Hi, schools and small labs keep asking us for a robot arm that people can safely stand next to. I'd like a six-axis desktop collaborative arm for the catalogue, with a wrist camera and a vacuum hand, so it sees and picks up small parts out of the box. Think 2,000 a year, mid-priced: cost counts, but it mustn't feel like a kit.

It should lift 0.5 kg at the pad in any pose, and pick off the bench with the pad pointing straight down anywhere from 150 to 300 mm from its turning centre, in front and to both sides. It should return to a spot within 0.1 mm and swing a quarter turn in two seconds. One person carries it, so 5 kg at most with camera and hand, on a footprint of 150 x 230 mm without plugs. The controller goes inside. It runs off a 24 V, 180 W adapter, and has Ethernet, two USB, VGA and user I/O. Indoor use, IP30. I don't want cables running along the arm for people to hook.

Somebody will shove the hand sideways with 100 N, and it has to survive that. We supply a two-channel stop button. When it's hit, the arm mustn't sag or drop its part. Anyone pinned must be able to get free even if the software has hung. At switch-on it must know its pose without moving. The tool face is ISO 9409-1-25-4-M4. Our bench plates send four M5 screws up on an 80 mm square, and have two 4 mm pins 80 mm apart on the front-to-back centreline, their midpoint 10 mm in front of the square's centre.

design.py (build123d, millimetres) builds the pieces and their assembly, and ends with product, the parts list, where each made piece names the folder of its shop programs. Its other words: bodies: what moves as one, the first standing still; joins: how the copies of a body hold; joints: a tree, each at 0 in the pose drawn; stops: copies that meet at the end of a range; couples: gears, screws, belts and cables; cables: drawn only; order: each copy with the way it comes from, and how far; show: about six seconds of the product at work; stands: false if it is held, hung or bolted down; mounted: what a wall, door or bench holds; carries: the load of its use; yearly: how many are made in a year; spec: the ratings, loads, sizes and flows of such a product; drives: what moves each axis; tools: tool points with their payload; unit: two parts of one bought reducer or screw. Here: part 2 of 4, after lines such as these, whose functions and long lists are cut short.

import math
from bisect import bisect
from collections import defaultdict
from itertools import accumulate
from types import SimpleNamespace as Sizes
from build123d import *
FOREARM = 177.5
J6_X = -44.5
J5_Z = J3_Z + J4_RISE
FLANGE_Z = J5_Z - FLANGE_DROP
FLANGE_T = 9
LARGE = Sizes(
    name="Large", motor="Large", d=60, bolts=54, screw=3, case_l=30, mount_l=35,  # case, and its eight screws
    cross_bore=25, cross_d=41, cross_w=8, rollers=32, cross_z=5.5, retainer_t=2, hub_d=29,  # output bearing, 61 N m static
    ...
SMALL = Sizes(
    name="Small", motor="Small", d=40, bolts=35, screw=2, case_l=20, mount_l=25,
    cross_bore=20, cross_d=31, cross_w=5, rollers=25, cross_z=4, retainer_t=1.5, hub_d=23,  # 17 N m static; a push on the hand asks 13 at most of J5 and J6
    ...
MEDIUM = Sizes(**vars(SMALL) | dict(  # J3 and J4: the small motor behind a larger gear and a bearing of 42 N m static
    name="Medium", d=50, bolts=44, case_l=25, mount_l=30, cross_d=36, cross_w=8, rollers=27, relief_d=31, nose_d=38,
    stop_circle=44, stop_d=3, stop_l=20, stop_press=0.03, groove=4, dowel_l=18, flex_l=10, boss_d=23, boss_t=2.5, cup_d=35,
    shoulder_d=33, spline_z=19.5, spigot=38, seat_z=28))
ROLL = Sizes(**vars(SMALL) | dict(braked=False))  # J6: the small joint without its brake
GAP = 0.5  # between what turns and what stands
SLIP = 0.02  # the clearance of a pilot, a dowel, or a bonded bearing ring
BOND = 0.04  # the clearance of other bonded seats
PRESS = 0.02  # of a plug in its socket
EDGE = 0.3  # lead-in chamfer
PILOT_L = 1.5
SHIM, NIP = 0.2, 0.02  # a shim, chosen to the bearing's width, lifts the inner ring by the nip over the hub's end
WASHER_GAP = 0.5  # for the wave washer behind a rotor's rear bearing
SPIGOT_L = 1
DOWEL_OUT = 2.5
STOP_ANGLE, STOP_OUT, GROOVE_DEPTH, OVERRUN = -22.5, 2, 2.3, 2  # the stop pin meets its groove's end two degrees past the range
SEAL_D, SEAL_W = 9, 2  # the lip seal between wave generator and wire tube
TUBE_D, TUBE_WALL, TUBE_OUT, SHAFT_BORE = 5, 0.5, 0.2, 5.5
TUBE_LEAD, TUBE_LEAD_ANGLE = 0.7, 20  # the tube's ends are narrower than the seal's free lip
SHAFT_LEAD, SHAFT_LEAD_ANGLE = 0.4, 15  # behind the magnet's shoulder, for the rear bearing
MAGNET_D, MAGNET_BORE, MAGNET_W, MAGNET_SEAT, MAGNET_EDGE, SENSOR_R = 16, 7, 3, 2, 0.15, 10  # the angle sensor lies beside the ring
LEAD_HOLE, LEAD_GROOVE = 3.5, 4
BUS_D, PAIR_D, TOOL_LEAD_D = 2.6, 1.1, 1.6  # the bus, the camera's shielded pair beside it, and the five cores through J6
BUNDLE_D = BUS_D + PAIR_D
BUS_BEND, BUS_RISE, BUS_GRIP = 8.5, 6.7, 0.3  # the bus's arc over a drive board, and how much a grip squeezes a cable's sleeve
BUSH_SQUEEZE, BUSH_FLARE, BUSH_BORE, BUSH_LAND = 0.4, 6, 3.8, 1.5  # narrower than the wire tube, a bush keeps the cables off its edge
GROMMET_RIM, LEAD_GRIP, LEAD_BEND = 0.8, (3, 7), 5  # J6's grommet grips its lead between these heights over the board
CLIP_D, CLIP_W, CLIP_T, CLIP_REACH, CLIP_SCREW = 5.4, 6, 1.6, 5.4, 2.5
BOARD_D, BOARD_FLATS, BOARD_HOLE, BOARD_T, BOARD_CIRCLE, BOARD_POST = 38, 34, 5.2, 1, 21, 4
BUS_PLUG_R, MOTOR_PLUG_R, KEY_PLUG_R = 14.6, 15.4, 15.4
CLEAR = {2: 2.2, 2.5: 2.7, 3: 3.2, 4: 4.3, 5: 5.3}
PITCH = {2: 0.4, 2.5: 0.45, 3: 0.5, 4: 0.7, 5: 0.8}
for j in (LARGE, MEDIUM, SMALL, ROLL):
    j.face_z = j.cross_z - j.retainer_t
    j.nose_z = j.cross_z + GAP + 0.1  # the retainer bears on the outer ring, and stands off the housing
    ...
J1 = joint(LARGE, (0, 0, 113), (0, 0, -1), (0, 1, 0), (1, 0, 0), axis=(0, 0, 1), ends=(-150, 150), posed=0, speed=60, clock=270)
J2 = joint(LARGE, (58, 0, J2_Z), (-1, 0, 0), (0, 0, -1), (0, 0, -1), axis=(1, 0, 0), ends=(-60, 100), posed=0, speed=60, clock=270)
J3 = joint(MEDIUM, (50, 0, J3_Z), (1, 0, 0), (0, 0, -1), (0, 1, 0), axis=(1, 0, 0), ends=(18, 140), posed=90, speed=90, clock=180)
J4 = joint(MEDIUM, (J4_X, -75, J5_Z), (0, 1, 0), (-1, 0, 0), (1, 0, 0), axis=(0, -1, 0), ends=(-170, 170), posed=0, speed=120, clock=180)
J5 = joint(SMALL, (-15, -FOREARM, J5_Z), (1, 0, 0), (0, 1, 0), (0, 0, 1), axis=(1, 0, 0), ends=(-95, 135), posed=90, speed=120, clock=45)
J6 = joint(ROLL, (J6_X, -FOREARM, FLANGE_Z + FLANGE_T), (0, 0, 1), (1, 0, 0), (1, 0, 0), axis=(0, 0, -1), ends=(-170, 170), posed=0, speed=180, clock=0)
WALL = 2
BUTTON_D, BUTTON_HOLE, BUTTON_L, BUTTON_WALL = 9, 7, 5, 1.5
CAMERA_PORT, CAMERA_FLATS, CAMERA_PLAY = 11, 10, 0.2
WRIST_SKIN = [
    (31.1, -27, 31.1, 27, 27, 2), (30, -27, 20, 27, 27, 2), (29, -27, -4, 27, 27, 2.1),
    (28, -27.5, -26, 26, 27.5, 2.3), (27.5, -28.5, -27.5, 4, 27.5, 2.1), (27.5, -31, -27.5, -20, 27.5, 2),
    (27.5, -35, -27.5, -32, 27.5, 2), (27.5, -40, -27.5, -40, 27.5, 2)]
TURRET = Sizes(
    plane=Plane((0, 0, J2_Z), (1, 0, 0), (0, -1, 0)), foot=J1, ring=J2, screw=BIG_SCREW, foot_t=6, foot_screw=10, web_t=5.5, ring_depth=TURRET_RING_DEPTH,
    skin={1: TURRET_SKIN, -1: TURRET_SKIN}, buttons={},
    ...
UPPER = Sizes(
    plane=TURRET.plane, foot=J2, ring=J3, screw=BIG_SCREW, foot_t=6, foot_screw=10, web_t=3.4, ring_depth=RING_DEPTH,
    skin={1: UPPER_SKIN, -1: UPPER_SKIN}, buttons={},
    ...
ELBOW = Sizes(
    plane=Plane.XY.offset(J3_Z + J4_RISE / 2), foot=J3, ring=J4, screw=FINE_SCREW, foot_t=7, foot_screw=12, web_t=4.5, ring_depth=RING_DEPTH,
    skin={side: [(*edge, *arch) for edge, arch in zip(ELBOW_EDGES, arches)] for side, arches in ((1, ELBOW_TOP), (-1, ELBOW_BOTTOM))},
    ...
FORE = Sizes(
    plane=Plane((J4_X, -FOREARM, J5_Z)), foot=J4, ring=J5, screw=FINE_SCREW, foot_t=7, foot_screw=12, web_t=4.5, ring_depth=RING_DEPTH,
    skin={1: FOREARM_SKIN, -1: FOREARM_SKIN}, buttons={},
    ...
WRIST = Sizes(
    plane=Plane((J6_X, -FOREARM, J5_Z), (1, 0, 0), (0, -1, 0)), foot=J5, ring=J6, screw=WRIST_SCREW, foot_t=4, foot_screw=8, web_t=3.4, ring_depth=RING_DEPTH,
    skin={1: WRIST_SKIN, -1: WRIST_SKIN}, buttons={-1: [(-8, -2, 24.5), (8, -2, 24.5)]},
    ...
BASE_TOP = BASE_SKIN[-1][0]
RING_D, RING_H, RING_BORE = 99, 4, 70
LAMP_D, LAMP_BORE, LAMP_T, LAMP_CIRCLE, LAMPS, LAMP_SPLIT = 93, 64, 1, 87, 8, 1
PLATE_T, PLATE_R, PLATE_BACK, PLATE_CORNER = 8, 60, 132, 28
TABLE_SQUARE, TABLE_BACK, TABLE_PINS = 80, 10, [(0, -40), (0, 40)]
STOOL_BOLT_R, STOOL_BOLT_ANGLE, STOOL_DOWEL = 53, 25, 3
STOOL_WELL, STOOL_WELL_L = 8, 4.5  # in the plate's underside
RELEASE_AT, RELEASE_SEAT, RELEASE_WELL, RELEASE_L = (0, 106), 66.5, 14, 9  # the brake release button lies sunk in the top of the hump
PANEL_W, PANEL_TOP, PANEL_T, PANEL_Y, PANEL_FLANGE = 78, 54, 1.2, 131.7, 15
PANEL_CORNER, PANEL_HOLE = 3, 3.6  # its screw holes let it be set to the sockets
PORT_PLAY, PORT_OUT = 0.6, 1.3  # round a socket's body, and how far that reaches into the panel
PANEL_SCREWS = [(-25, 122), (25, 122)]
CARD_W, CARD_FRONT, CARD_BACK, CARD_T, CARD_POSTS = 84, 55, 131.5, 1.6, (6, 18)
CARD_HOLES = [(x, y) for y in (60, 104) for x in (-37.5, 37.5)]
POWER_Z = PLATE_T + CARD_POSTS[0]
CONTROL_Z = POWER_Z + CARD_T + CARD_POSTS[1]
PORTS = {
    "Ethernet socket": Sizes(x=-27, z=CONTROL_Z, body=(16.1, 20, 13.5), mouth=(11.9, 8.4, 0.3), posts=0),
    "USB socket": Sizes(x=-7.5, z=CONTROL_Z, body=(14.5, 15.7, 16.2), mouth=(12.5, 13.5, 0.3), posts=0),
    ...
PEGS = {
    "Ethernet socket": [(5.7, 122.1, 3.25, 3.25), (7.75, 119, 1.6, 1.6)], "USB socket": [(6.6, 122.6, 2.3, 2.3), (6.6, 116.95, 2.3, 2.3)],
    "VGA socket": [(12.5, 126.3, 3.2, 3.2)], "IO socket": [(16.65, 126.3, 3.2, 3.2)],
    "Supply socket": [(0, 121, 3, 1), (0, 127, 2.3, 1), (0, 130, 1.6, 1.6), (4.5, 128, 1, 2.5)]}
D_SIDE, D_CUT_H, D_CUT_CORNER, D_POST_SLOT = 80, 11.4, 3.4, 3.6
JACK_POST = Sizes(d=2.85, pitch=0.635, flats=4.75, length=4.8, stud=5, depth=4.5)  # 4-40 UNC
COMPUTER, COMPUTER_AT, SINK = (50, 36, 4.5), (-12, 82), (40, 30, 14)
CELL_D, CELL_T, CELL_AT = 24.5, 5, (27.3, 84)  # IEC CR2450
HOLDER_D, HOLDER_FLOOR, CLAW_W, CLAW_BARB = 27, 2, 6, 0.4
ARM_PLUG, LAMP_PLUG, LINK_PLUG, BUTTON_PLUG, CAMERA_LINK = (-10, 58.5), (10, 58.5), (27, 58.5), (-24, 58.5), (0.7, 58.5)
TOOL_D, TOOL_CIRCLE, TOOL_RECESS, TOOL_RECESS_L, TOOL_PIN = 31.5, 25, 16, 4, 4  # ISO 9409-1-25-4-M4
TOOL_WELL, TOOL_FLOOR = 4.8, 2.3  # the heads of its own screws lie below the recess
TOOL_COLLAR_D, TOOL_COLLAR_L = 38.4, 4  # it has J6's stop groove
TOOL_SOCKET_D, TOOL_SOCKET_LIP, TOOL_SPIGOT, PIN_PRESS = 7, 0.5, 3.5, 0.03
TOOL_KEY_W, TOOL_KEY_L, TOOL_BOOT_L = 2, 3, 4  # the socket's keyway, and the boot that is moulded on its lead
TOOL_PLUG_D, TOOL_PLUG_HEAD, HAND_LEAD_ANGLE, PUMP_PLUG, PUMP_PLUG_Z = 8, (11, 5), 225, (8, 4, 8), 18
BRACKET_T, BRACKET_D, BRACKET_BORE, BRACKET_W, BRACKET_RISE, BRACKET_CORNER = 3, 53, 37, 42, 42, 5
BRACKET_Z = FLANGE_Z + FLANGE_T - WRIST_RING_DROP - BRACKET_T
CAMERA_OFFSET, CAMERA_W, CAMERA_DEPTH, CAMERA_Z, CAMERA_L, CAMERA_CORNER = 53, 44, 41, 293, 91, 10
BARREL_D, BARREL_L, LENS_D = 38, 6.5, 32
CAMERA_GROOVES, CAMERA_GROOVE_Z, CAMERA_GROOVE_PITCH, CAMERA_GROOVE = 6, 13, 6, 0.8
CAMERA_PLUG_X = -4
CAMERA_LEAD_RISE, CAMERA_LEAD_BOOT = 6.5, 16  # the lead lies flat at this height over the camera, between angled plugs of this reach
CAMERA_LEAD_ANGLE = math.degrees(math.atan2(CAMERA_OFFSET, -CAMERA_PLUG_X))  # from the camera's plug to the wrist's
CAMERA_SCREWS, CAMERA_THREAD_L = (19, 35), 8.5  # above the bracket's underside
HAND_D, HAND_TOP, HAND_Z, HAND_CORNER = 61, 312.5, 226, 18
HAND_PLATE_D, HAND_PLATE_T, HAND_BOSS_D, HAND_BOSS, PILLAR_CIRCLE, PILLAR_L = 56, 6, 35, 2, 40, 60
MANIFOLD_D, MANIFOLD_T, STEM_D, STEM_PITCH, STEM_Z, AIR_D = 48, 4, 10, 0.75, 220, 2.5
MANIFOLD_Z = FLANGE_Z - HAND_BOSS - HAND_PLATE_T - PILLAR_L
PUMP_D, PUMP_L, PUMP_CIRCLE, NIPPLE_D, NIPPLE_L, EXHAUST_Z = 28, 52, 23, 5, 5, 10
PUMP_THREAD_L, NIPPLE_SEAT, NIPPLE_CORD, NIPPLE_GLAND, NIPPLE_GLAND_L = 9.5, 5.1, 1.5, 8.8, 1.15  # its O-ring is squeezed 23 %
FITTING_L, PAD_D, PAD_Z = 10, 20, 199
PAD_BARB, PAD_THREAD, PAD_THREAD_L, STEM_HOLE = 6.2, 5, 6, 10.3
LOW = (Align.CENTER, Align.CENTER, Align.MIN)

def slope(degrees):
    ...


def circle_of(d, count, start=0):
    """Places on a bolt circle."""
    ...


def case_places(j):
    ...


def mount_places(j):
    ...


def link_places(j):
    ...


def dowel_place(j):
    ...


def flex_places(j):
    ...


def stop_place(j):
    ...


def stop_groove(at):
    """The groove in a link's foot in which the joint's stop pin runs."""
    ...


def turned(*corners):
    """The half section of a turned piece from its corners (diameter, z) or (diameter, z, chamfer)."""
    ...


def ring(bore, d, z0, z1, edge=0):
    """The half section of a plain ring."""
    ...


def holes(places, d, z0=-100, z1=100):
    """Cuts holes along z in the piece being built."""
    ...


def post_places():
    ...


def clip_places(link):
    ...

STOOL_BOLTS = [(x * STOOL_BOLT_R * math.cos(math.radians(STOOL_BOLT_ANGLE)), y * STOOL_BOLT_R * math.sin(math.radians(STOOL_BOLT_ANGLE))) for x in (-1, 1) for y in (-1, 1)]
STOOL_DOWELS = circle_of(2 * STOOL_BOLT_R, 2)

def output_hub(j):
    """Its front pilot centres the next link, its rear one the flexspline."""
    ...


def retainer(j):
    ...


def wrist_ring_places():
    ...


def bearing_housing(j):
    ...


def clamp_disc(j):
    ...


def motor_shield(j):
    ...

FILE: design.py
def motor_housing(j):
    step, body, lip = j.step_z, j.motor_d - SLIP, j.motor_end - j.lip
    with BuildPart() as housing:
        revolve(turned((j.spigot, j.spline_end, EDGE), (j.d, j.spline_end, EDGE), (j.d, j.seat_z, EDGE), (body, j.seat_z), (body, j.motor_end, 0.5),
                       (j.lip_d, j.motor_end), (j.lip_d, lip), (j.ball_d, lip), (j.ball_d, j.wall_z, EDGE), (j.stator_d - 1, j.wall_z),
                       (j.stator_d - 1, j.stack_end), (j.stator_d + BOND, j.stack_end), (j.stator_d + BOND, step, EDGE), (j.spigot, step)), Axis.Z)
        holes(case_places(j), j.screw)
        holes(mount_places(j), CLEAR[j.screw])
        holes(circle_of(j.brake_circle, j.rear_holes), j.screw, j.wall_z)
        with Locations(Plane((0, j.motor_d / 2, j.lead_z), z_dir=(0, 1, 0))):  # for the motor's leads
            Cylinder(LEAD_HOLE / 2, 10, mode=Mode.SUBTRACT)
        holes([(0, j.motor_d / 2)], LEAD_GROOVE, j.lead_z)  # they lie in this groove while the housing passes its ring
    return housing.part


def rotor_shaft(j):
    """The encoder's magnet stops on the last shoulder, clear of the brake. The bearing seats are k5, drawn at their nominal size"""
    seat, start, stop = j.rotor_bore - BOND, j.stack_z + GAP, j.stack_end + 1
    tail = [(j.shaft, j.magnet_z - SHAFT_LEAD), (j.shaft - 2 * SHAFT_LEAD * slope(SHAFT_LEAD_ANGLE), j.magnet_z), (MAGNET_BORE, j.magnet_z)]
    with BuildPart() as shaft:
        revolve(turned((SHAFT_BORE, j.shaft_z), (j.shaft, j.shaft_z, EDGE), (j.shaft, j.stack_z), (j.collar, j.stack_z), (seat, start),
                       (seat, j.stack_end), (seat + 1, j.stack_end), (seat + 1, stop), (j.collar, stop), (j.collar, j.rear_ball_z), (j.shaft, j.rear_ball_z),
                       *tail, (MAGNET_BORE, j.shaft_end, EDGE), (SHAFT_BORE, j.shaft_end)), Axis.Z)
        for z in [j.spline_end - 20] + [j.motor_end] * j.braked:  # pairs of flats drive the wave generator and the brake disc
            with Locations(*[(0, way * (j.flats / 2 + 2), z) for way in (1, -1)]):
                Box(20, 4, 20, align=LOW, mode=Mode.SUBTRACT)
    return shaft.part


def wire_tube(j):
    """Ground and hard chromed for the lip seal. One end is led into the hub, the other through the seal's lip."""
    bore, nose, front, rear = TUBE_D - 2 * TUBE_WALL, TUBE_D - 2 * TUBE_LEAD * slope(TUBE_LEAD_ANGLE), -PILOT_L, j.shaft_end + TUBE_OUT
    with BuildPart() as tube:
        revolve(turned((bore, front), (nose, front), (TUBE_D, front + TUBE_LEAD), (TUBE_D, rear - TUBE_LEAD), (nose, rear), (bore, rear)), Axis.Z)
    return tube.part


def make_large_output_hub():
    return output_hub(LARGE)


def make_medium_output_hub():
    return output_hub(MEDIUM)


def make_small_output_hub():
    return output_hub(SMALL)


def make_large_retainer():
    return retainer(LARGE)


def make_medium_retainer():
    return retainer(MEDIUM)


def make_small_retainer():
    return retainer(SMALL)


def make_large_bearing_housing():
    return bearing_housing(LARGE)


def make_medium_bearing_housing():
    return bearing_housing(MEDIUM)


def make_small_bearing_housing():
    return bearing_housing(SMALL)


def make_large_clamp_disc():
    return clamp_disc(LARGE)


def make_small_clamp_disc():
    return clamp_disc(SMALL)


def make_large_motor_shield():
    return motor_shield(LARGE)


def make_medium_motor_shield():
    return motor_shield(MEDIUM)


def make_small_motor_shield():
    return motor_shield(SMALL)


def make_large_motor_housing():
    return motor_housing(LARGE)


def make_medium_motor_housing():
    return motor_housing(MEDIUM)


def make_small_motor_housing():
    return motor_housing(SMALL)


def make_large_rotor_shaft():
    return rotor_shaft(LARGE)


def make_small_rotor_shaft():
    return rotor_shaft(SMALL)


def make_roll_rotor_shaft():
    return rotor_shaft(ROLL)


def make_large_wire_tube():
    return wire_tube(LARGE)


def make_medium_wire_tube():
    return wire_tube(MEDIUM)


def make_small_wire_tube():
    return wire_tube(SMALL)


def make_roll_wire_tube():
    return wire_tube(ROLL)


def make_drive_board():
    with BuildPart() as board:
        with BuildSketch():
            Circle(BOARD_D / 2)
            Rectangle(BOARD_FLATS, BOARD_D + 2, mode=Mode.INTERSECT)
        extrude(amount=BOARD_T)
        holes([(0, 0)], BOARD_HOLE)
        holes(circle_of(BOARD_CIRCLE, 2, 90), CLEAR[2])
    return board.part


# ================================================================ base plate, panel and boards
TABLE_SCREWS = [(x * TABLE_SQUARE / 2, TABLE_BACK + y * TABLE_SQUARE / 2) for x in (-1, 1) for y in (-1, 1)]


def make_base_plate():
    with BuildPart() as plate:
        with BuildSketch() as outline:
            Rectangle(2 * PLATE_R, PLATE_BACK, align=(Align.CENTER, Align.MIN))
            fillet(outline.vertices().group_by(Axis.Y)[-1], PLATE_CORNER)
            Circle(PLATE_R)
        extrude(amount=PLATE_T)
        holes(TABLE_SCREWS, 5)
        holes(TABLE_PINS, 4)
        holes(STOOL_BOLTS, CLEAR[4])
        holes(STOOL_BOLTS, STOOL_WELL, 0, STOOL_WELL_L)
        holes(STOOL_DOWELS, STOOL_DOWEL)
        holes(CARD_HOLES + PANEL_SCREWS, 3)
    return plate.part


def port_middle(port):
    return port.z + CARD_T + port.body[2] / 2


def post_offsets(port):
    return [way * port.posts / 2 for way in (-1, 1) if port.posts]


def d_shape(wide, high, corner):
    """The outline of a D-sub, its long side up."""
    with BuildSketch() as shape:
        Trapezoid(wide + 2 * corner * (1 / slope(D_SIDE / 2) - 1), high, D_SIDE, rotation=180)
        fillet(shape.vertices(), corner)
    return shape.sketch


def port_opening(port):
    wide, _, high = port.body
    with BuildSketch() as opening:
        if port.posts:
            add(d_shape(port.cut, D_CUT_H, D_CUT_CORNER))
            SlotCenterToCenter(port.posts, D_POST_SLOT)
        else:
            RectangleRounded(wide + 2 * PORT_PLAY, high + 2 * PORT_PLAY, PORT_PLAY)
    return opening.sketch


def port_openings():
    return Sketch() + [Pos(port.x, port_middle(port) - PLATE_T) * port_opening(port) for port in PORTS.values()]


def make_connector_panel():
    """Its origin lies on the base plate, under its outer face."""
    with BuildPart() as panel:
        with BuildSketch(Plane.YZ) as section:
            Polygon((-PANEL_FLANGE, 0), (0, 0), (0, PANEL_TOP - PLATE_T), (-PANEL_T, PANEL_TOP - PLATE_T), (-PANEL_T, PANEL_T), (-PANEL_FLANGE, PANEL_T), align=None)
            fillet(section.vertices().sort_by_distance((0, 0))[0], 2 * PANEL_T)
            fillet(section.vertices().sort_by_distance((-PANEL_T, PANEL_T))[0], PANEL_T)
        extrude(amount=PANEL_W / 2, both=True)
        fillet(panel.edges().filter_by(Axis.Y).group_by(Axis.Z)[-1], PANEL_CORNER)
        holes([(x, y - PANEL_Y - PANEL_T) for x, y in PANEL_SCREWS], PANEL_HOLE)
        extrude(Plane.XZ * port_openings(), PANEL_T, mode=Mode.SUBTRACT)
    return panel.part


def card(level):
    with BuildPart() as board:
        with BuildSketch():
            with Locations((0, (CARD_FRONT + CARD_BACK) / 2)):
                RectangleRounded(CARD_W, CARD_BACK - CARD_FRONT, 3)
        extrude(amount=CARD_T)
        holes(CARD_HOLES, CLEAR[3])
        with BuildSketch():
            for port, pegs in [(PORTS[name], pegs) for name, pegs in PEGS.items() if PORTS[name].z == level]:
                for x, y, wide, long in pegs:
                    with Locations(*{(port.x + way * x, y) for way in (1, -1)}):
                        if wide == long:
                            Circle(wide / 2)
                        else:
                            SlotOverall(max(wide, long), min(wide, long), rotation=90 * (long > wide))
        extrude(amount=CARD_T, mode=Mode.SUBTRACT)
    return board.part


def make_power_board():
    return card(POWER_Z)


def make_controller_board():
    return card(CONTROL_Z)


def make_lamp_board():
    """Half a ring, which slides out sideways from under the lifted light ring."""
    with BuildPart() as board:
        revolve(ring(LAMP_BORE, LAMP_D, 0, LAMP_T), Axis.Z)
        split(bisect_by=Plane.ZX.offset(LAMP_SPLIT / 2))
        holes(post_places()[:2], CLEAR[3])
    return board.part


# ================================================================ tool flange, camera bracket and hand
def tool_places():
    return circle_of(TOOL_CIRCLE, 4)


def tool_pin_place():
    return circle_of(TOOL_CIRCLE, 1, 45)


def make_tool_flange():
    """ISO 9409-1-25-4-M4; z runs up from the tool face. A lip in its bore holds the tool socket against the hub, and a keyway turns it"""
    j, collar, lip, groove = ROLL, FLANGE_T - TOOL_COLLAR_L, TOOL_RECESS_L + TOOL_SOCKET_LIP, stop_groove(J6)
    with BuildPart() as flange:
        revolve(turned((TOOL_RECESS, 0, EDGE), (TOOL_D, 0, 0.5), (TOOL_D, collar), (TOOL_COLLAR_D, collar, EDGE), (TOOL_COLLAR_D, FLANGE_T, EDGE),
                       (j.pilot, FLANGE_T, EDGE), (j.pilot, lip), (TOOL_SOCKET_D, lip), (TOOL_SOCKET_D, TOOL_RECESS_L), (TOOL_RECESS, TOOL_RECESS_L)), Axis.Z)
        with Locations((0, 0, FLANGE_T)):
            add(groove, mode=Mode.SUBTRACT)
        with BuildSketch(Plane.XY.offset(FLANGE_T)):
            SlotCenterPoint((-j.pilot / 4, 0), (-j.pilot / 2, 0), TOOL_KEY_W)
        extrude(amount=-TOOL_KEY_L, mode=Mode.SUBTRACT)
        holes(link_places(j), CLEAR[j.link_screw])
        holes(link_places(j), TOOL_WELL, 0, FLANGE_T - TOOL_FLOOR)
        holes(dowel_place(j), j.dowel + SLIP)
        holes(tool_places(), 4)
        holes(tool_pin_place(), TOOL_PIN)
    return flange.part


BRACKET_FACE = CAMERA_OFFSET - CAMERA_DEPTH / 2
COUNTERSINK = {2.5: 5.7, 3: 6.8}  # ISO 10642


def bracket_outline(length):
    """The bracket's ring and the tongue that leaves it toward the camera."""
    with BuildSketch() as outline:
        Circle(BRACKET_D / 2)
        Rectangle(BRACKET_W, length, align=(Align.CENTER, Align.MAX))
        Circle(BRACKET_BORE / 2, mode=Mode.SUBTRACT)
        with Locations(*wrist_ring_places()):
            Circle(CLEAR[2.5] / 2, mode=Mode.SUBTRACT)
    return outline.sketch


def make_camera_bracket():
    bend = BRACKET_FACE - 2 * BRACKET_T
    with BuildPart() as bracket:
        extrude(bracket_outline(bend), BRACKET_T)
        with BuildSketch(Plane.YZ):
            with Locations((-bend, 2 * BRACKET_T)):
                Circle(2 * BRACKET_T)
                Circle(BRACKET_T, mode=Mode.SUBTRACT)
                Rectangle(10, 10, align=(Align.MAX, Align.MAX), mode=Mode.INTERSECT)
            with Locations((-BRACKET_FACE, 2 * BRACKET_T)):
                Rectangle(BRACKET_T, BRACKET_RISE - 2 * BRACKET_T, align=(Align.MIN, Align.MIN))
        extrude(amount=BRACKET_W / 2, both=True)
        fillet(bracket.edges().filter_by(Axis.Y).group_by(Axis.Z)[-1], BRACKET_CORNER)
        with Locations(*[Plane((0, BRACKET_T - BRACKET_FACE, z), z_dir=(0, 1, 0)) for z in CAMERA_SCREWS]):
            CounterSinkHole(CLEAR[3] / 2, COUNTERSINK[3] / 2, BRACKET_T, 90)
        with Locations(*[Plane((x, y, 0), z_dir=(0, 0, -1)) for x, y in wrist_ring_places()]):  # flush, so that a wide tool clears them
            CounterSinkHole(CLEAR[2.5] / 2, COUNTERSINK[2.5] / 2, BRACKET_T, 90)
    return bracket.part


def pillar_places():
    return circle_of(PILLAR_CIRCLE, 3, 45)


def pump_places():
    return circle_of(PUMP_CIRCLE, 2, 105)


def make_hand_plate():
    """z runs up to the tool face at 0"""
    under = -HAND_BOSS - HAND_PLATE_T
    with BuildPart() as plate:
        revolve(turned((TOOL_PLUG_D, under, 0.5), (HAND_PLATE_D, under, EDGE), (HAND_PLATE_D, -HAND_BOSS, EDGE), (HAND_BOSS_D, -HAND_BOSS), (HAND_BOSS_D, 0, EDGE),
                       (TOOL_RECESS - SLIP, 0), (TOOL_RECESS - SLIP, TOOL_SPIGOT, EDGE), (TOOL_PLUG_D, TOOL_SPIGOT, 0.5)), Axis.Z)
        holes(tool_places(), CLEAR[4])
        holes(tool_pin_place(), TOOL_PIN - PIN_PRESS)
        holes(pillar_places(), 3)
    return plate.part


FLOOR_Z = HAND_Z + WALL - MANIFOLD_Z  # the cup's floor, under the manifold's top


def make_manifold():
    """The pump stands on its top, at z = 0; air passes up its stem from the pad."""
    tip, passage = STEM_Z - MANIFOLD_Z, PAD_THREAD - PITCH[PAD_THREAD]
    with BuildPart() as manifold:
        revolve(turned((NIPPLE_SEAT, -NIPPLE_GLAND_L), (NIPPLE_GLAND, -NIPPLE_GLAND_L), (NIPPLE_GLAND, 0), (MANIFOLD_D, 0, EDGE), (MANIFOLD_D, -MANIFOLD_T, EDGE), (16, -MANIFOLD_T), (16, FLOOR_Z, EDGE), (STEM_D, FLOOR_Z),
                       (STEM_D, tip, 0.6), (PAD_THREAD, tip), (PAD_THREAD, tip + PAD_THREAD_L), (passage, tip + PAD_THREAD_L),
                       (passage, -NIPPLE_L - 1), (NIPPLE_SEAT, -NIPPLE_L - 1)), Axis.Z)
        holes(pillar_places(), CLEAR[3])
        holes(pump_places(), CLEAR[2.5])
    return manifold.part


# ================================================================ bought pieces
def screw(d, length, head_d, head_h, crown=0.2):
    """ISO 4762 cap screws, ISO 7380 button heads and pan-head tapping screws."""
    with BuildPart() as piece:
        revolve(turned((0, -length), (d, -length, 0.12 * d), (d, 0), (head_d, 0), (head_d, head_h, crown), (0, head_h)), Axis.Z)
        with BuildSketch(Plane.XY.offset(head_h)):
            RegularPolygon(0.38 * d, 6, major_radius=False)
        extrude(amount=-0.55 * head_h, mode=Mode.SUBTRACT)
    return piece.part


def make_cap_screw(d, length):
    return screw(d, length, {2: 3.8, 2.5: 4.5, 3: 5.5, 4: 7}[d], d, 0.1 * d)


def make_button_screw(d, length):
    return screw(d, length, 1.9 * d, 0.55 * d, 0.4 * d)


def make_tapping_screw(s):
    return screw(s.d, s.l, 1.9 * s.d, 0.83 * s.d, 0.3 * s.d)


def make_countersunk_screw(d, length):
    head = 2.24 * d
    with BuildPart() as piece:
        revolve(turned((0, -length), (d, -length, 0.1 * d), (d, (d - head) / 2), (head, 0), (0, 0)), Axis.Z)
        with BuildSketch():
            RegularPolygon(d / 3, 6, major_radius=False)
        extrude(amount=-0.37 * d, mode=Mode.SUBTRACT)
    return piece.part


def make_dowel(d, length):
    """It is m6, and so tight in a hole of its nominal size, but for the hand's, which is h8; it is drawn at that size"""
    with BuildPart() as pin:
        revolve(turned((0, 0), (d, 0, 0.1 * d), (d, length, 0.1 * d), (0, length)), Axis.Z)
    return pin.part


def make_ring(bore, d, z0, z1, edge=0):
    """A roller bearing's ring, a washer, a magnet."""
    with BuildPart() as piece:
        revolve(ring(bore, d, z0, z1, edge), Axis.Z)
    return piece.part


def make_cross_ring(j, outer):
    """A ring of a crossed roller bearing; the two part at the rollers' circle"""
    return make_ring(*((j.rollers + 0.1, j.cross_d) if outer else (j.cross_bore, j.rollers)), j.cross_z, j.cross_end, 0.2)


def make_shim(j):
    return make_ring(j.cross_bore, j.hub_d + 1, j.cross_z - SHIM, j.cross_z + NIP)


def make_lip_seal():
    """Its lip points forward into the gear, and runs on the wire tube."""
    with BuildPart() as seal:
        revolve(turned((SEAL_D + 0.1, 0), (SEAL_D + 0.1, SEAL_W, 0.2), (TUBE_D + 0.8, SEAL_W), (TUBE_D - 0.2, 0.5), (TUBE_D + 0.8, 0.2),
                       (TUBE_D + 1.6, SEAL_W - 0.6), (SEAL_D - 1.2, SEAL_W - 0.6), (SEAL_D - 1.2, 0)), Axis.Z)
    return seal.part


def make_ball_ring(j, outer):
    """A ring of a deep-groove bearing. The row of balls is drawn as a ridge on the inner ring, which runs in the outer ring's groove"""
    play, middle = 0.05 * outer, j.ball_w / 2
    land, crest, face = j.ball_ring + 2 * play, j.ball_ring + 0.8 + 2 * play, j.ball_d if outer else j.shaft
    with BuildPart() as piece:
        revolve(turned((face, 0, 0.2), (land, 0), (land, middle - 0.5 - play), (crest, middle - 0.5 - play), (crest, middle + 0.5 + play),
                       (land, middle + 0.5 + play), (land, j.ball_w), (face, j.ball_w, 0.2)), Axis.Z)
    return piece.part


def make_o_ring(bore, cord):
    with BuildPart() as piece:
        Torus((bore + cord) / 2, cord / 2)
    return piece.part


def make_wave_washer(j):
    """Its waves stand 1 high when free; drawn as a flat ring that fills its gap"""
    return make_ring(j.lip_d - 0.8, j.ball_d - 0.2, j.motor_end - j.lip - WASHER_GAP, j.motor_end - j.lip)


def make_spacer(d, flats, length, stud, depth):
    """A hexagon spacer with a stud below and a thread above."""
    with BuildPart() as spacer:
        with BuildSketch():
            RegularPolygon(flats / 2, 6, major_radius=False)
        extrude(amount=length)
        Cylinder(d / 2, stud, align=(Align.CENTER, Align.CENTER, Align.MAX))
        holes([(0, 0)], d, length - depth, length)
    return spacer.part


def make_stem_nut():
    with BuildPart() as nut:
        with BuildSketch():
            RegularPolygon(8, 6, major_radius=False)
        extrude(amount=5)
        holes([(0, 0)], STEM_D)
    return nut.part


def make_flexspline(j):
    floor, back = j.flex_end - 1, j.flex_end
    with BuildPart() as cup:
        revolve(turned((j.flex_pilot, j.flex_z, EDGE), (j.boss_d, j.flex_z), (j.boss_d, floor), (j.cup_d, floor), (j.cup_d, j.spline_end), (j.cup_d - 1, j.spline_end),
                       (j.cup_d - 1, floor + 0.5), (j.boss_d, floor + 0.5), (j.boss_d, back), (j.flex_pilot, back)), Axis.Z)
        holes(flex_places(j), CLEAR[j.flex_screw])
        holes(dowel_place(j), j.dowel + SLIP)
    return cup.part


def make_circular_spline(j):
    bore, spigot = j.cup_d + 0.1, j.spigot - SLIP
    with BuildPart() as spline:
        revolve(turned((bore, j.spline_z - SPIGOT_L), (spigot, j.spline_z - SPIGOT_L, EDGE), (spigot, j.spline_z), (j.d, j.spline_z, EDGE), (j.d, j.spline_end, EDGE),
                       (spigot, j.spline_end), (spigot, j.shield_z, EDGE), (bore, j.shield_z)), Axis.Z)
        holes(case_places(j) + mount_places(j), CLEAR[j.screw])
    return spline.part


def flatted_bore(j, d):
    with BuildSketch() as bore:
        Circle(d / 2)
        Rectangle(20, j.flats + 2 * SLIP, mode=Mode.INTERSECT)
    return bore.sketch


def make_wave_generator(j):
    """The lip seal sits in its front; its hub bears on the inner ring of the rotor's bearing."""
    bore = j.shaft + BOND
    with BuildPart() as cam:
        revolve(turned((SEAL_D, j.seal_z, EDGE), (j.cup_d - 1.1, j.seal_z, EDGE), (j.cup_d - 1.1, j.spline_end, EDGE), (j.collar, j.spline_end),
                       (j.collar, j.ball_z), (bore, j.ball_z), (bore, j.spline_end), (0, j.spline_end), (0, j.shaft_z), (SEAL_D, j.shaft_z)), Axis.Z)
        extrude(Pos(0, 0, j.shaft_z) * flatted_bore(j, bore), j.shaft_end, mode=Mode.SUBTRACT)
    return cam.part


def make_stator(j):
    coil, bore = j.stator_d - 1.4, j.stator_bore + 1.4
    with BuildPart() as stator:
        revolve(turned((j.stator_bore, j.stack_z), (bore, j.stack_z), (bore, j.stack_z - j.winding, 0.6), (coil, j.stack_z - j.winding, 0.6), (coil, j.stack_z),
                       (j.stator_d, j.stack_z), (j.stator_d, j.stack_end, 0.2), (coil, j.stack_end), (coil, j.stack_end + j.winding, 0.6),
                       (bore, j.stack_end + j.winding, 0.6), (bore, j.stack_end), (j.stator_bore, j.stack_end)), Axis.Z)
    return stator.part


def make_brake(j):
    """Coil, springs, armature and end plate, with the room for the disc between the last two."""
    with BuildPart() as brake:
        revolve(ring(j.shaft + 1, j.brake_d, j.motor_end, j.post_z, EDGE), Axis.Z)
        holes([(0, 0)], j.lining_d + 1, j.motor_end + 1, j.motor_end + 2.7)
        holes(circle_of(j.brake_circle, 2), CLEAR[j.screw])
        holes(circle_of(BOARD_CIRCLE, 2, 90), 2, j.post_z - 3.8, j.post_z)
    return brake.part


def make_brake_disc(j):
    with BuildPart() as disc:
        revolve(ring(0, j.lining_d, j.motor_end + 1.1, j.motor_end + 2.6), Axis.Z)
        extrude(flatted_bore(j, j.shaft + 2 * SLIP), j.shaft_end, mode=Mode.SUBTRACT)
    return disc.part


def make_plug(long, wide, high):
    """A keyed socket with its latched plug in it, drawn as one piece"""
    with BuildPart() as plug:
        Box(wide, long, high, align=LOW)
        with Locations((wide / 2, long / 2 - 2, high)):
            Box(1, 1.2, high, mode=Mode.SUBTRACT)
    return plug.part

def make_port(port):
    """A socket's body on its board; the panel's inner face is at y = 0. Its contacts are left out"""
    wide, deep, high = port.body
    face = Plane.XZ.shift_origin((0, 0, high / 2))
    with BuildPart() as socket:
        Box(wide, deep, high, align=(Align.CENTER, Align.MAX, Align.MIN))
        if port.posts:
            nose_w, nose_h, nose_l, corner = port.nose
            extrude(face * d_shape(nose_w, nose_h, corner), nose_l, dir=(0, 1, 0))
            with Locations(*[Plane((x, 0, high / 2), z_dir=(0, 1, 0)) for x in post_offsets(port)]):
                Hole(JACK_POST.d / 2, JACK_POST.stud)
        else:
            Box(wide, PORT_OUT, high, align=(Align.CENTER, Align.MIN, Align.MIN))
            with BuildSketch(face.offset(-PORT_OUT)):
                RectangleRounded(*port.mouth)
            extrude(amount=6, mode=Mode.SUBTRACT)
    return socket.part


def make_lead_plug(port):
    """A moulded plug with its boot, in the mouth of a socket."""
    (body_w, _, body_h), (mouth_w, mouth_h, corner) = port.body, port.mouth
    with BuildPart() as plug:
        with BuildSketch(Plane.XZ.offset(-PORT_OUT)):
            RectangleRounded(mouth_w + PRESS, mouth_h + PRESS, corner)
        extrude(amount=5)
        for y, wide, high in ((PORT_OUT, body_w, body_h + 1), (PORT_OUT + 22, 7, 7)):
            with BuildSketch(Plane.XZ.offset(-y)):
                RectangleRounded(wide, high, 3)
        loft()
    return plug.part


def make_cell():
    with BuildPart() as cell:
        revolve(turned((0, 0), (CELL_D, 0, 0.8), (CELL_D, CELL_T, 0.2), (0, CELL_T)), Axis.Z)
    return cell.part


def make_cell_holder():
    """Four claws snap over an IEC CR2450 cell. Its contacts are left out"""
    room, top = CELL_D + 0.1, HOLDER_FLOOR + CELL_T
    with BuildPart() as holder:
        revolve(turned((0, 0), (HOLDER_D, 0), (HOLDER_D, top + 1.2), (room, top + 1.2), (CELL_D - 2 * CLAW_BARB, top), (room, top), (room, HOLDER_FLOOR), (0, HOLDER_FLOOR)), Axis.Z)
        with Locations((0, 0, HOLDER_FLOOR)), GridLocations(HOLDER_D + CLAW_W, HOLDER_D + CLAW_W, 2, 2):
            Box(HOLDER_D, HOLDER_D, top, align=LOW, mode=Mode.SUBTRACT)
    return holder.part


def make_computer():
    with BuildPart() as module:
        Box(*COMPUTER, align=LOW)
    return module.part


def make_heat_sink():
    with BuildPart() as sink:
        Box(*SINK, align=LOW)
        with Locations((0, 0, 2.5)), GridLocations(4.3, 0, 9, 1):
            Box(3, SINK[1], SINK[2], align=LOW, mode=Mode.SUBTRACT)
    return sink.part


def make_cable_bush(link):
    """It lines the bore of a frame's foot down to the hub's pilot; z = 0 is under its flange. Where no clip follows, it grips the cables."""
    pilot, end = link.foot.size.pilot, PILOT_L + 0.2 - link.foot_t
    bore = BUSH_BORE if link.clips else BUNDLE_D - BUS_GRIP
    with BuildPart() as bush:
        revolve(turned((pilot + BUSH_SQUEEZE, end, EDGE), (pilot + BUSH_SQUEEZE, 0), (pilot + 1.6, 0), (pilot + 1.6, 0.8),
                       (BUSH_FLARE, 0.8), (bore, max(end + BUSH_LAND, -2.5)), (bore, end)), Axis.Z)
    return bush.part


def grommet_outside():
    """The corners with which a grommet snaps into a drive board, inside the encoder's magnet."""
    neck, barb, head = BOARD_HOLE + 0.1, BOARD_HOLE + 0.8, BOARD_HOLE + 2
    return [(barb, -GROMMET_RIM, 0.4), (barb, 0), (neck, 0), (neck, BOARD_T), (head, BOARD_T), (head, BOARD_T + GROMMET_RIM)]


def make_board_grommet():
    """It grips bus and pair in the middle of a drive board, clear of the turning tube, and flares along their arcs."""
    grip = BUNDLE_D - BUS_GRIP
    with BuildPart() as grommet:
        revolve(turned((grip, -GROMMET_RIM), *grommet_outside(), (TUBE_D, BOARD_T + GROMMET_RIM), (grip, BOARD_T)), Axis.Z)
    return grommet.part


def make_lead_grommet():
    """J6's lead twists freely in its foot, and is gripped along its neck."""
    grip, (low, high) = TOOL_LEAD_D - BUS_GRIP, (BOARD_T + z for z in LEAD_GRIP)
    with BuildPart() as grommet:
        revolve(turned((BUS_D, -GROMMET_RIM), *grommet_outside(), (TUBE_D, BOARD_T + GROMMET_RIM), (BUNDLE_D, high), (grip, high, 0.3), (grip, low)), Axis.Z)
    return grommet.part


def make_cable_clip():
    """A P-clip; the cable runs along x."""
    with BuildPart() as clip:
        with BuildSketch(Plane.YZ):
            Rectangle(CLIP_REACH + CLIP_W / 2, CLIP_T, align=(Align.MAX, Align.MIN))
            with Locations((0, CLIP_D / 2)):
                Circle(CLIP_D / 2)
                Circle((BUNDLE_D - BUS_GRIP) / 2, mode=Mode.SUBTRACT)
        extrude(amount=CLIP_W / 2, both=True)
        holes([(0, -CLIP_REACH)], CLEAR[CLIP_SCREW])
    return clip.part


def make_tool_socket():
    """Its contact rings lie flush with the floor of the flange's recess; z runs up from the tool face. It is keyed to the flange, and is moulded
    over its lead's ends: the boot stands in the wire tube, which turns with it, so that no twist reaches the contacts."""
    nose, body, lip, back = TOOL_SOCKET_D - 0.1, ROLL.pilot - 0.1, TOOL_RECESS_L + TOOL_SOCKET_LIP, FLANGE_T - PILOT_L
    root, tip = TUBE_D - 2 * TUBE_WALL - 0.2, back + TOOL_BOOT_L
    with BuildPart() as socket:
        revolve(turned((0, TOOL_RECESS_L), (nose, TOOL_RECESS_L, 0.2), (nose, lip), (body, lip, 0.2), (body, back), (root, back), (TOOL_LEAD_D + 1, tip), (0, tip)), Axis.Z)
        with BuildSketch(Plane.XY.offset(back)):
            SlotCenterPoint((-ROLL.pilot / 4, 0), (-ROLL.pilot / 2, 0), TOOL_KEY_W - 0.1)
        extrude(amount=PILOT_L + 0.2 - TOOL_KEY_L)
    return socket.part


def make_tool_plug():
    """Five spring pins, pressed back by the socket, stand each on its own ring; the lead leaves the head sideways."""
    under, (head_d, head_l), body = -HAND_BOSS - HAND_PLATE_T, TOOL_PLUG_HEAD, TOOL_PLUG_D + PRESS
    with BuildPart() as plug:
        revolve(turned((0, under - head_l), (head_d, under - head_l, 0.5), (head_d, under), (body, under), (body, TOOL_SPIGOT - 0.5, EDGE), (0, TOOL_SPIGOT - 0.5)), Axis.Z)
        with Locations(*[(*circle_of(1.5 * k, 1, 150 * k)[0], TOOL_SPIGOT - 0.5) for k in range(5)]):
            Cylinder(0.3, TOOL_RECESS_L - TOOL_SPIGOT + 0.5, align=LOW)
    return plug.part


def make_button(length):
    """Two wings spring out behind the cover's wall."""
    body = BUTTON_HOLE - 0.1
    with BuildPart() as button:
        revolve(turned((0, -length), (body, -length, EDGE), (body, 0), (BUTTON_D, 0), (BUTTON_D, 1.6, 0.6), (0, 2)), Axis.Z)
        with Locations((0, 3.4, 0.7 - BUTTON_L), (0, -3.4, 0.7 - BUTTON_L)):
            Box(3, 2, 3.2, align=LOW, mode=Mode.SUBTRACT)
        with BuildSketch(Plane.YZ):
            Polygon((2.7, 0.3 - BUTTON_L), (3.2, 0.3 - BUTTON_L), (3.9, -1.65), (3.4, -1.65), align=None)
            mirror(about=Plane.YZ)
        extrude(amount=1, both=True)
    return button.part


def make_camera():
    """Its origin lies in the middle of the lens end."""
    with BuildPart() as camera:
        with BuildSketch(Plane.XY.offset(BARREL_L)):
            RectangleRounded(CAMERA_W, CAMERA_DEPTH, CAMERA_CORNER)
        extrude(amount=CAMERA_L - BARREL_L)
        fillet(camera.edges().group_by(Axis.Z)[-1], 4)
        fillet(camera.edges().group_by(Axis.Z)[0], 1.2)
        revolve(turned((0, 0), (BARREL_D, 0, 1), (BARREL_D, BARREL_L), (0, BARREL_L)), Axis.Z)
        with BuildSketch(*[Plane.XY.offset(CAMERA_GROOVE_Z + k * CAMERA_GROOVE_PITCH) for k in range(CAMERA_GROOVES)]):  # grooves across its front
            with Locations((0, -CAMERA_DEPTH / 2)):
                Rectangle(CAMERA_W + 2, CAMERA_CORNER)
            RectangleRounded(CAMERA_W - CAMERA_GROOVE, CAMERA_DEPTH - CAMERA_GROOVE, CAMERA_CORNER - CAMERA_GROOVE / 2, mode=Mode.SUBTRACT)
        extrude(amount=CAMERA_GROOVE / 2, both=True, mode=Mode.SUBTRACT)
        holes([(0, 0)], LENS_D, 0, 4)
        holes([(CAMERA_PLUG_X, 0)], 8, CAMERA_L - 6, CAMERA_L)
        with Locations(*[Plane((0, CAMERA_DEPTH / 2, BRACKET_Z + z - CAMERA_Z), z_dir=(0, 1, 0)) for z in CAMERA_SCREWS]):
            Hole(1.5, CAMERA_THREAD_L)
    return camera.part


def make_lens():
    with BuildPart() as lens:
        revolve(turned((0, 1.5), (LENS_D - 12, 1.5), (LENS_D - 6, 0), (LENS_D, 0), (LENS_D, 4), (0, 4)), Axis.Z)
    return lens.part


def angled_plug(depth, head_d, rise):
    """The camera's lead leaves it sideways, along x."""
    with BuildPart() as plug:
        revolve(turned((0, -depth), (8 + PRESS, -depth, EDGE), (8 + PRESS, 0), (head_d, 0, 0.6), (head_d, rise + 5.5, 1), (0, rise + 5.5)), Axis.Z)
        with Locations(Plane((0, 0, rise), z_dir=(1, 0, 0))):
            Cone(5, 4, CAMERA_LEAD_BOOT, align=LOW)
    return plug.part


def make_camera_plug():
    return angled_plug(6, 13, CAMERA_LEAD_RISE)


def make_wrist_plug():
    """Its socket stands 1 higher than the camera's."""
    return angled_plug(5, 15, CAMERA_LEAD_RISE - 1)


def make_camera_socket():
    """Its neck lies between the wrist covers, and two flats keep it from turning; z = 0 is their crown."""
    neck, neck_l = CAMERA_PORT - CAMERA_PLAY, 3.3
    with BuildPart() as socket:
        revolve(turned((0, -6), (14, -6), (14, -neck_l), (neck, -neck_l), (neck, 0), (14, 0), (14, 1), (8, 1), (8, -4), (0, -4)), Axis.Z)
        with Locations(*[(0, way * ((CAMERA_FLATS - CAMERA_PLAY) / 2 + 1), -neck_l) for way in (1, -1)]):
            Box(14, 2, neck_l, align=LOW, mode=Mode.SUBTRACT)
    return socket.part


PUMP_SOCKET = Rot(0, 0, HAND_LEAD_ANGLE) * Pos(PUMP_D / 2, 0, PUMP_PLUG_Z) * Rot(0, 90, 90)


def make_pump():
    """Its head holds a check valve, the normally shut release valve and the vacuum switch."""
    with BuildPart() as pump:
        revolve(turned((AIR_D, -NIPPLE_L), (NIPPLE_D, -NIPPLE_L, EDGE), (NIPPLE_D, 0), (PUMP_D, 0, 0.5), (PUMP_D, 24, 1), (PUMP_D - 4, 24),
                       (PUMP_D - 4, PUMP_L, 1), (0, PUMP_L), (0, EXHAUST_Z + 2), (AIR_D, EXHAUST_Z + 2)), Axis.Z)
        with Locations(Plane((PUMP_D / 2, 0, EXHAUST_Z), z_dir=(1, 0, 0))):
            Hole(AIR_D / 2, PUMP_D / 2)
        holes(pump_places(), 2.5, 0, PUMP_THREAD_L)
        with Locations(PUMP_SOCKET):
            Box(*PUMP_PLUG, mode=Mode.SUBTRACT)
    return pump.part


def make_pump_plug():
    long, wide, high = PUMP_PLUG
    with BuildPart() as plug:
        Box(long + PRESS, wide + PRESS, high)
        chamfer(plug.edges().group_by(Axis.Z)[0], EDGE)
    return plug.part


def make_pad_fitting():
    with BuildPart() as fitting:
        with BuildSketch():
            RegularPolygon(6, 6, major_radius=False)
        extrude(amount=-FITTING_L)
        barb, end = -FITTING_L - 2.5, -FITTING_L - 4
        revolve(turned((0, end), (5, end), (PAD_BARB, barb), (5, barb), (PAD_THREAD, 4.5), (0, 4.5)), Axis.Z)
        holes([(0, 0)], AIR_D)
    return fitting.part


def make_suction_pad():
    top = STEM_Z - FITTING_L - PAD_Z
    with BuildPart() as pad:
        revolve(turned((PAD_D - 1.2, 0), (PAD_D, 0), (PAD_D, 1.5), (9, 4.5), (8, top - 2), (9, top), (5, top), (5, top - 2.5),
                       (PAD_BARB, top - 2.5), (5, top - 4), (5, 3)), Axis.Z)
    return pad.part


# ================================================================ where each copy goes, and in which order
# Every metric screw is set with thread locker, which the joins leave out
PLACES, BODIES, JOINS, ORDER, CABLES = defaultdict(list), defaultdict(list), [], [], []
UP, DOWN, FLIP = (0, 0, 1), (0, 0, -1), Rot(180, 0, 0)
LINKS = ["base", "turret", "upper arm", "elbow", "forearm", "wrist", "hand"]


def put(piece, body, place):
    """Notes a copy of a piece on a body, and gives its name."""
    PLACES[piece].append(place)
    BODIES[body].append(f"{piece}-{len(PLACES[piece])}")
    return BODIES[body][-1]


def put_all(piece, body, frame_at, places, z=0, turn=Location()):
    return [put(piece, body, frame_at * Pos(x, y, z) * turn) for x, y in places]


def step(copies, way=None, travel=0):
    copies = [copies] if isinstance(copies, str) else copies
    return {"put": copies, "from": list(way), "travel": travel} if way else {"put": copies}


def group(name, *steps):
    ORDER.append({"group": name, "steps": list(steps)})
    return "@" + name


def cap(d, length):
    return f"Cap screw M{d}x{length}"


def build_joint(name, at, parent, child):
    """Builds a joint aside: rotor, motor, then the output side with the gear between them. The wire tube is bonded in from behind, flush with the hub's
    pilot, while the gear is open: no glue passes over the seal's track, and the motor's seal slides on over the tube's lead-in in plain view."""
    j, rotor = at.size, f"{name} rotor"
    kind, shared = j.name, j.motor  # the medium joint shares the small one's motor, brake, O-ring, shim and disc
    case, out, back, front = at.case.location, at.hub.location, at.case.z_dir, -at.case.z_dir
    inside, clocked = case * Pos(0, 0, (MEDIUM.spline_z - SMALL.spline_z) * (j is MEDIUM)), case * Rot(0, 0, at.clock)

    shaft, magnets = put(f"{shared if j.braked else 'Roll'} rotor shaft", rotor, inside), put(f"{shared} motor rotor", rotor, inside)
    inner = [put(f"{shared} ball bearing inner ring", rotor, case * Pos(0, 0, z)) for z in (j.ball_z, j.rear_ball_z)]
    outer = [put(f"{shared} ball bearing outer ring", parent, case * Pos(0, 0, z)) for z in (j.ball_z, j.rear_ball_z)]
    spindle = group(rotor, step(shaft), step(magnets, front, 30), step([inner[0], outer[0]], front, 20), step([inner[1], outer[1]], back, 25))

    housing, stator = put(f"{kind} motor housing", parent, case), put(f"{shared} motor stator", parent, inside)
    shield, wave = put(f"{kind} motor shield", parent, case), put(f"{kind} wave generator", rotor, case)
    seal = put("Lip seal", rotor, case * Pos(0, 0, j.seal_z))
    motor = group(f"{name} motor", step(housing), step(stator, front, 30), step(put(f"{shared} wave washer", parent, inside), front, 40),
                  step(spindle, front, 50), step(shield, front, 20), step(wave, front, 12), step(seal, front, 5))

    hub, tube = put(f"{kind} output hub", child, out), put(f"{kind if j.braked else 'Roll'} wire tube", child, out)
    dowel = put_all(f"Dowel {j.dowel}x{j.dowel_l}", child, out, dowel_place(j), -DOWEL_OUT)[0]
    cross = [put(f"{kind} cross roller inner ring", child, out), put(f"{kind} cross roller outer ring", parent, case)]
    flex, nose = put(f"{kind} flexspline", child, out), put(f"{kind} bearing housing", parent, clocked)
    pin = put_all(f"{kind} stop pin", parent, clocked, stop_place(j), -STOP_OUT)[0]
    pinned = group(f"{name} housing", step(nose), step(pin, front, 25))
    lid = put(f"{kind} retainer" if j.braked else "Wrist ring", parent, clocked)
    sealed = group(f"{name} retainer", step(lid), step(put(f"{shared} O-ring", parent, case * Pos(0, 0, j.cross_z - j.gland_w + j.cord / 2)), back, 5))
    encoder = put("Encoder magnet", rotor, case * Pos(0, 0, j.magnet_z))
    steps = [
        step(hub), step(dowel, front, 22), step(put(f"{shared} shim", child, out), back, 15), step(cross, back, 15), step(pinned, back, 22),
        step(put(f"{shared} clamp disc", child, out * Pos(0, 0, j.cross_end)), back, 15), step(flex, back, 20),
        step(put_all(cap(j.flex_screw, j.flex_l), child, out, flex_places(j), j.flex_end), back, 25),
        step(put(f"{kind} circular spline", parent, case), back, 12), step(tube, back, 35), step(motor, back, 55), step(sealed, front, 12),
        step(put_all(cap(j.screw, j.case_l), parent, case, case_places(j), j.face_z, FLIP), front, 40)]
    if j.braked:
        steps += [step([put(f"{shared} brake", parent, inside), put(f"{shared} brake disc", rotor, inside)], back, 20),
                  step(put_all(cap(j.screw, j.brake_l), parent, case, circle_of(j.brake_circle, 2), j.post_z), back, 20)]
    steps += [step(encoder, back, 6), step(put_all("Board spacer", parent, board_plane(at).location, circle_of(BOARD_CIRCLE, 2, 90), -BOARD_POST), back, 8)]
    JOINS.extend([[magnets, shaft, "glue"], [inner[0], shaft, "press"], [inner[1], shaft, "press"], [wave, shaft, "glue"], [seal, wave, "press"],
                  [encoder, shaft, "glue"], [stator, housing, "glue"], [tube, hub, "glue"], [dowel, hub, "press"], [pin, nose, "press"],
                  [cross[0], hub, "glue"], [cross[1], nose, "glue"]])
    at.name, at.parent, at.child, at.stator, at.magnets, at.wave, at.flex, at.pin = name, parent, child, stator, magnets, wave, flex, pin
    return group(name, *steps)


def board_plane(at):
    """The front face of a joint's drive board."""
    return at.case.offset(at.size.board_z)


def mount_joint(at, unit):
    """Slides a joint into its ring, screws it there from the front, and fits its drive board from behind."""
    j, back, plane = at.size, at.case.z_dir, board_plane(at).location
    board = put("Drive board", at.parent, plane)
    top = [put("Bus plug", at.parent, plane * Rot(0, 0, turn) * Pos(BUS_PLUG_R, 0, BOARD_T)) for turn in (0, 180)]
    top.append(put("Key plug", at.parent, plane * Rot(0, 0, 90) * Pos(KEY_PLUG_R, 0, BOARD_T)))
    motor = put("Motor plug", at.parent, plane * Rot(0, 0, 90) * Pos(MOTOR_PLUG_R, 0, 0) * FLIP)
    grommet = put("Lead grommet" if at is J6 else "Board grommet", at.parent, plane)
    JOINS.extend([[plug, board, "solder"] for plug in (*top, motor)] + [[grommet, board, "snap"]])
    loaded = group(f"{at.name} board", step(board), step(top, back, 8), step(motor, -back, 8), step(grommet, back, 4))
    return [step(unit, -back, 60), step(put_all(cap(j.screw, j.mount_l), at.parent, at.case.location, mount_places(j), j.face_z, FLIP), -back, 40),
            step(loaded, back, 12), step(put_all(cap(2, 4), at.parent, plane, circle_of(BOARD_CIRCLE, 2, 90), BOARD_T), back, 8)]


def bolt_on(at, copy, liner, seat, length):
    """Lays a link's frame or the tool flange, with the bush or socket in its bore, on a joint's hub. Its screws come straight in from beyond its far end."""
    j, front = at.size, -at.hub.z_dir
    at.foot = copy
    return [step(group(f"{at.child} frame", step(copy), liner), front, 10),
            step(put_all(cap(j.link_screw, length), at.child, at.hub.location, link_places(j), -seat, FLIP), front, 135)]


AXES = [J1, J2, J3, J4, J5, J6]
UNITS = [build_joint(f"J{k + 1}", at, LINKS[k], LINKS[k + 1]) for k, at in enumerate(AXES)]
HERE = Location()

# The base: J1 in its frame with shell and light ring; the plate with its boards is screwed to it from below, and comes off that way
RING_AT = Pos(0, 0, BASE_TOP)
shell, release = put("Base shell", "base", HERE), put("Release button", "base", Pos(*RELEASE_AT, RELEASE_SEAT))
JOINS.append([release, shell, "snap"])
stool = group("base body", step(put("Base frame", "base", HERE)), *mount_joint(J1, UNITS[0]), step(group("shell", step(shell), step(release, UP, 15)), UP, 120),
              step([put("Lamp board", "base", RING_AT * Rot(0, 0, turn)) for turn in (0, 180)], UP, 15), step(put("Light ring", "base", RING_AT), UP, 15),
              step(put_all("Button screw M3x12", "base", RING_AT, post_places(), RING_H), UP, 15))
power, control = put("Power board", "base", Pos(0, 0, POWER_Z)), put("Controller board", "base", Pos(0, 0, CONTROL_Z))
sockets = {name: put(name, "base", Pos(port.x, PANEL_Y, port.z + CARD_T)) for name, port in PORTS.items()}
lower = [sockets[name] for name, port in PORTS.items() if port.z == POWER_Z]
for piece, places in (("Bus plug", [ARM_PLUG]), ("Base plug", [LAMP_PLUG, LINK_PLUG]), ("Release plug", [BUTTON_PLUG])):
    lower += put_all(piece, "base", HERE, places, POWER_Z + CARD_T, Rot(0, 0, 90))
upper = [sockets[name] for name, port in PORTS.items() if port.z == CONTROL_Z]
for piece, place, turn in (("Computer module", COMPUTER_AT, 0), ("Base plug", LINK_PLUG, 90), ("Pair plug", CAMERA_LINK, 90), ("Cell holder", CELL_AT, 0)):
    upper += put_all(piece, "base", HERE, [place], CONTROL_Z + CARD_T, Rot(0, 0, turn))
cell = put("Backup cell", "base", Pos(*CELL_AT, CONTROL_Z + CARD_T + HOLDER_FLOOR))
sink = put("Heat sink", "base", Pos(*COMPUTER_AT, CONTROL_Z + CARD_T + COMPUTER[2]))
plate, stool_dowels = put("Base plate", "base", HERE), put_all("Dowel 3x10", "base", HERE, STOOL_DOWELS, PLATE_T - 6)
JOINS.extend([[part, power, "solder"] for part in lower] + [[part, control, "solder"] for part in upper])
JOINS.extend([[sink, "Computer module-1", "glue"], [cell, "Cell holder-1", "snap"]] + [[dowel, plate, "press"] for dowel in stool_dowels])
cards = [group("power board", step(power), step(lower, UP, 20)), group("controller", step(control), step(upper, UP, 20), step([sink, cell], UP, 20))]
jack_posts = [put("Jack post", "base", Pos(port.x + x, PANEL_Y + PANEL_T, port_middle(port)) * Rot(-90, 0, 0)) for port in PORTS.values() for x in post_offsets(port)]
INTO_PANEL = [[0, -8, 0], [0, -8, 60]]
ORDER.extend([
    step(plate), step(stool_dowels, UP, 12),
    step(put("Connector panel", "base", Pos(0, PANEL_Y + PANEL_T, PLATE_T)), UP, 10),
    step(put_all("Button screw M3x6", "base", HERE, PANEL_SCREWS, PLATE_T + PANEL_T), UP, 10),
    step(put_all("Short spacer", "base", HERE, CARD_HOLES, PLATE_T), UP, 10), {"put": [cards[0]], "path": INTO_PANEL},
    step(put_all("Long spacer", "base", HERE, CARD_HOLES, POWER_Z + CARD_T), UP, 10), {"put": [cards[1]], "path": INTO_PANEL},
    step(put_all("Button screw M3x6", "base", HERE, CARD_HOLES, CONTROL_Z + CARD_T), UP, 10), step(jack_posts, (0, 1, 0), 8),
    step(stool, UP, 70), step(put_all(cap(4, 10), "base", HERE, STOOL_BOLTS, STOOL_WELL_L, FLIP), DOWN, 15)])

# The links, from the base out
SHELLS = [(TURRET, "Turret", "front", "rear"), (UPPER, "Upper arm", "front", "rear"), (ELBOW, "Elbow", "top", "bottom"),
          (FORE, "Forearm", "top", "bottom"), (WRIST, "Wrist", "front", "rear")]
for (link, title, *_), unit in zip(SHELLS, UNITS[1:]):
    body, place, hub = link.foot.child, link.plane.location, link.foot.hub
    casting, bush = put(f"{title} frame", body, place), put(f"{link.bush} cable bush", body, hub.location * Pos(0, 0, -link.foot_t) * FLIP)
    JOINS.append([bush, casting, "press"])
    ORDER.extend(bolt_on(link.foot, casting, step(bush, -hub.z_dir, 6), link.foot_t, link.foot_screw) + mount_joint(link.ring, unit))
    for clip in clip_places(link):
        ORDER.extend([step(put("Cable clip", body, place * clip), link.plane.z_dir, 8),
                      step(put(cap(CLIP_SCREW, 6), body, place * clip * Pos(0, -CLIP_REACH, CLIP_T)), link.plane.z_dir, 10)])

# The tool flange with its socket, whose lead is plugged in while the wrist is open
FLANGE_AT, BRACKET_AT, MANIFOLD_AT = (Pos(J6_X, -FOREARM, z) for z in (FLANGE_Z, BRACKET_Z, MANIFOLD_Z))
ORDER.extend(bolt_on(J6, put("Tool flange", "hand", FLANGE_AT), step(put("Tool socket", "hand", FLANGE_AT), UP, 8), TOOL_FLOOR, 8))

# The covers, with the camera's socket; buttons are snapped in first, and plugged in on their loops before the cover is laid on
WRIST_TOP = Pos(J6_X, -FOREARM, J5_Z + WRIST_SKIN[0][3])
camera_socket = put("Camera socket", "wrist", WRIST_TOP)
for link, title, first, second in SHELLS:
    body, place, s = link.foot.child, link.plane.location, link.screw
    for side, word in ((1, first), (-1, second)):
        half, way = put(f"{title} {word} cover", body, place), link.plane.z_dir * side
        buttons = [put("Button", body, place * Pos(x, y, side * seat) * (FLIP if side < 0 else HERE)) for x, y, seat in link.buttons.get(side, [])]
        JOINS.extend([button, half, "snap"] for button in buttons)
        ORDER.append(step(group(f"{body} buttons", step(half), step(buttons, way, 12)) if buttons else half, way, 55))
        if link is WRIST and side > 0:
            ORDER.append(step(camera_socket, -way, 30))
    ORDER.append(step(put_all(f"Tapping screw {s.d}x{s.l}", body, place, link.lugs, -s.under - s.floor, FLIP), -link.plane.z_dir, 40))

# Camera and hand
CAMERA_AT = Pos(J6_X, -FOREARM - CAMERA_OFFSET, CAMERA_Z)
camera = group("camera", step([put("Camera", "wrist", CAMERA_AT), put("Camera lens", "wrist", CAMERA_AT)]), step(put("Camera bracket", "wrist", BRACKET_AT), (0, 1, 0), 10),
               step([put("Countersunk screw M3x10", "wrist", BRACKET_AT * Pos(0, BRACKET_T - BRACKET_FACE, z) * Rot(-90, 0, 0)) for z in CAMERA_SCREWS], (0, 1, 0), 12))
camera_plugs = [put("Camera plug", "wrist", CAMERA_AT * Pos(CAMERA_PLUG_X, 0, CAMERA_L) * Rot(0, 0, CAMERA_LEAD_ANGLE)),
                put("Wrist plug", "wrist", WRIST_TOP * Pos(0, 0, 1) * Rot(0, 0, CAMERA_LEAD_ANGLE + 180))]
pump = group("pump", step(put("Manifold", "hand", MANIFOLD_AT)), step(put("Pump O-ring", "hand", MANIFOLD_AT * Pos(0, 0, -NIPPLE_GLAND_L / 2)), UP, 5),
             step(put("Vacuum pump", "hand", MANIFOLD_AT), UP, 10), step(put_all(cap(2.5, 12), "hand", MANIFOLD_AT, pump_places(), -MANIFOLD_T, FLIP), DOWN, 12))
TIP_AT = Pos(J6_X, -FOREARM, STEM_Z)
fitting, pad = put("Pad fitting", "hand", TIP_AT), put("Suction pad", "hand", Pos(J6_X, -FOREARM, PAD_Z))
hand_plate, tool_plug, pump_plug = put("Hand plate", "hand", FLANGE_AT), put("Tool plug", "hand", FLANGE_AT), put("Pump plug", "hand", MANIFOLD_AT * PUMP_SOCKET)
hand_pin = put_all("Dowel 4x10", "hand", FLANGE_AT, tool_pin_place(), -6)[0]
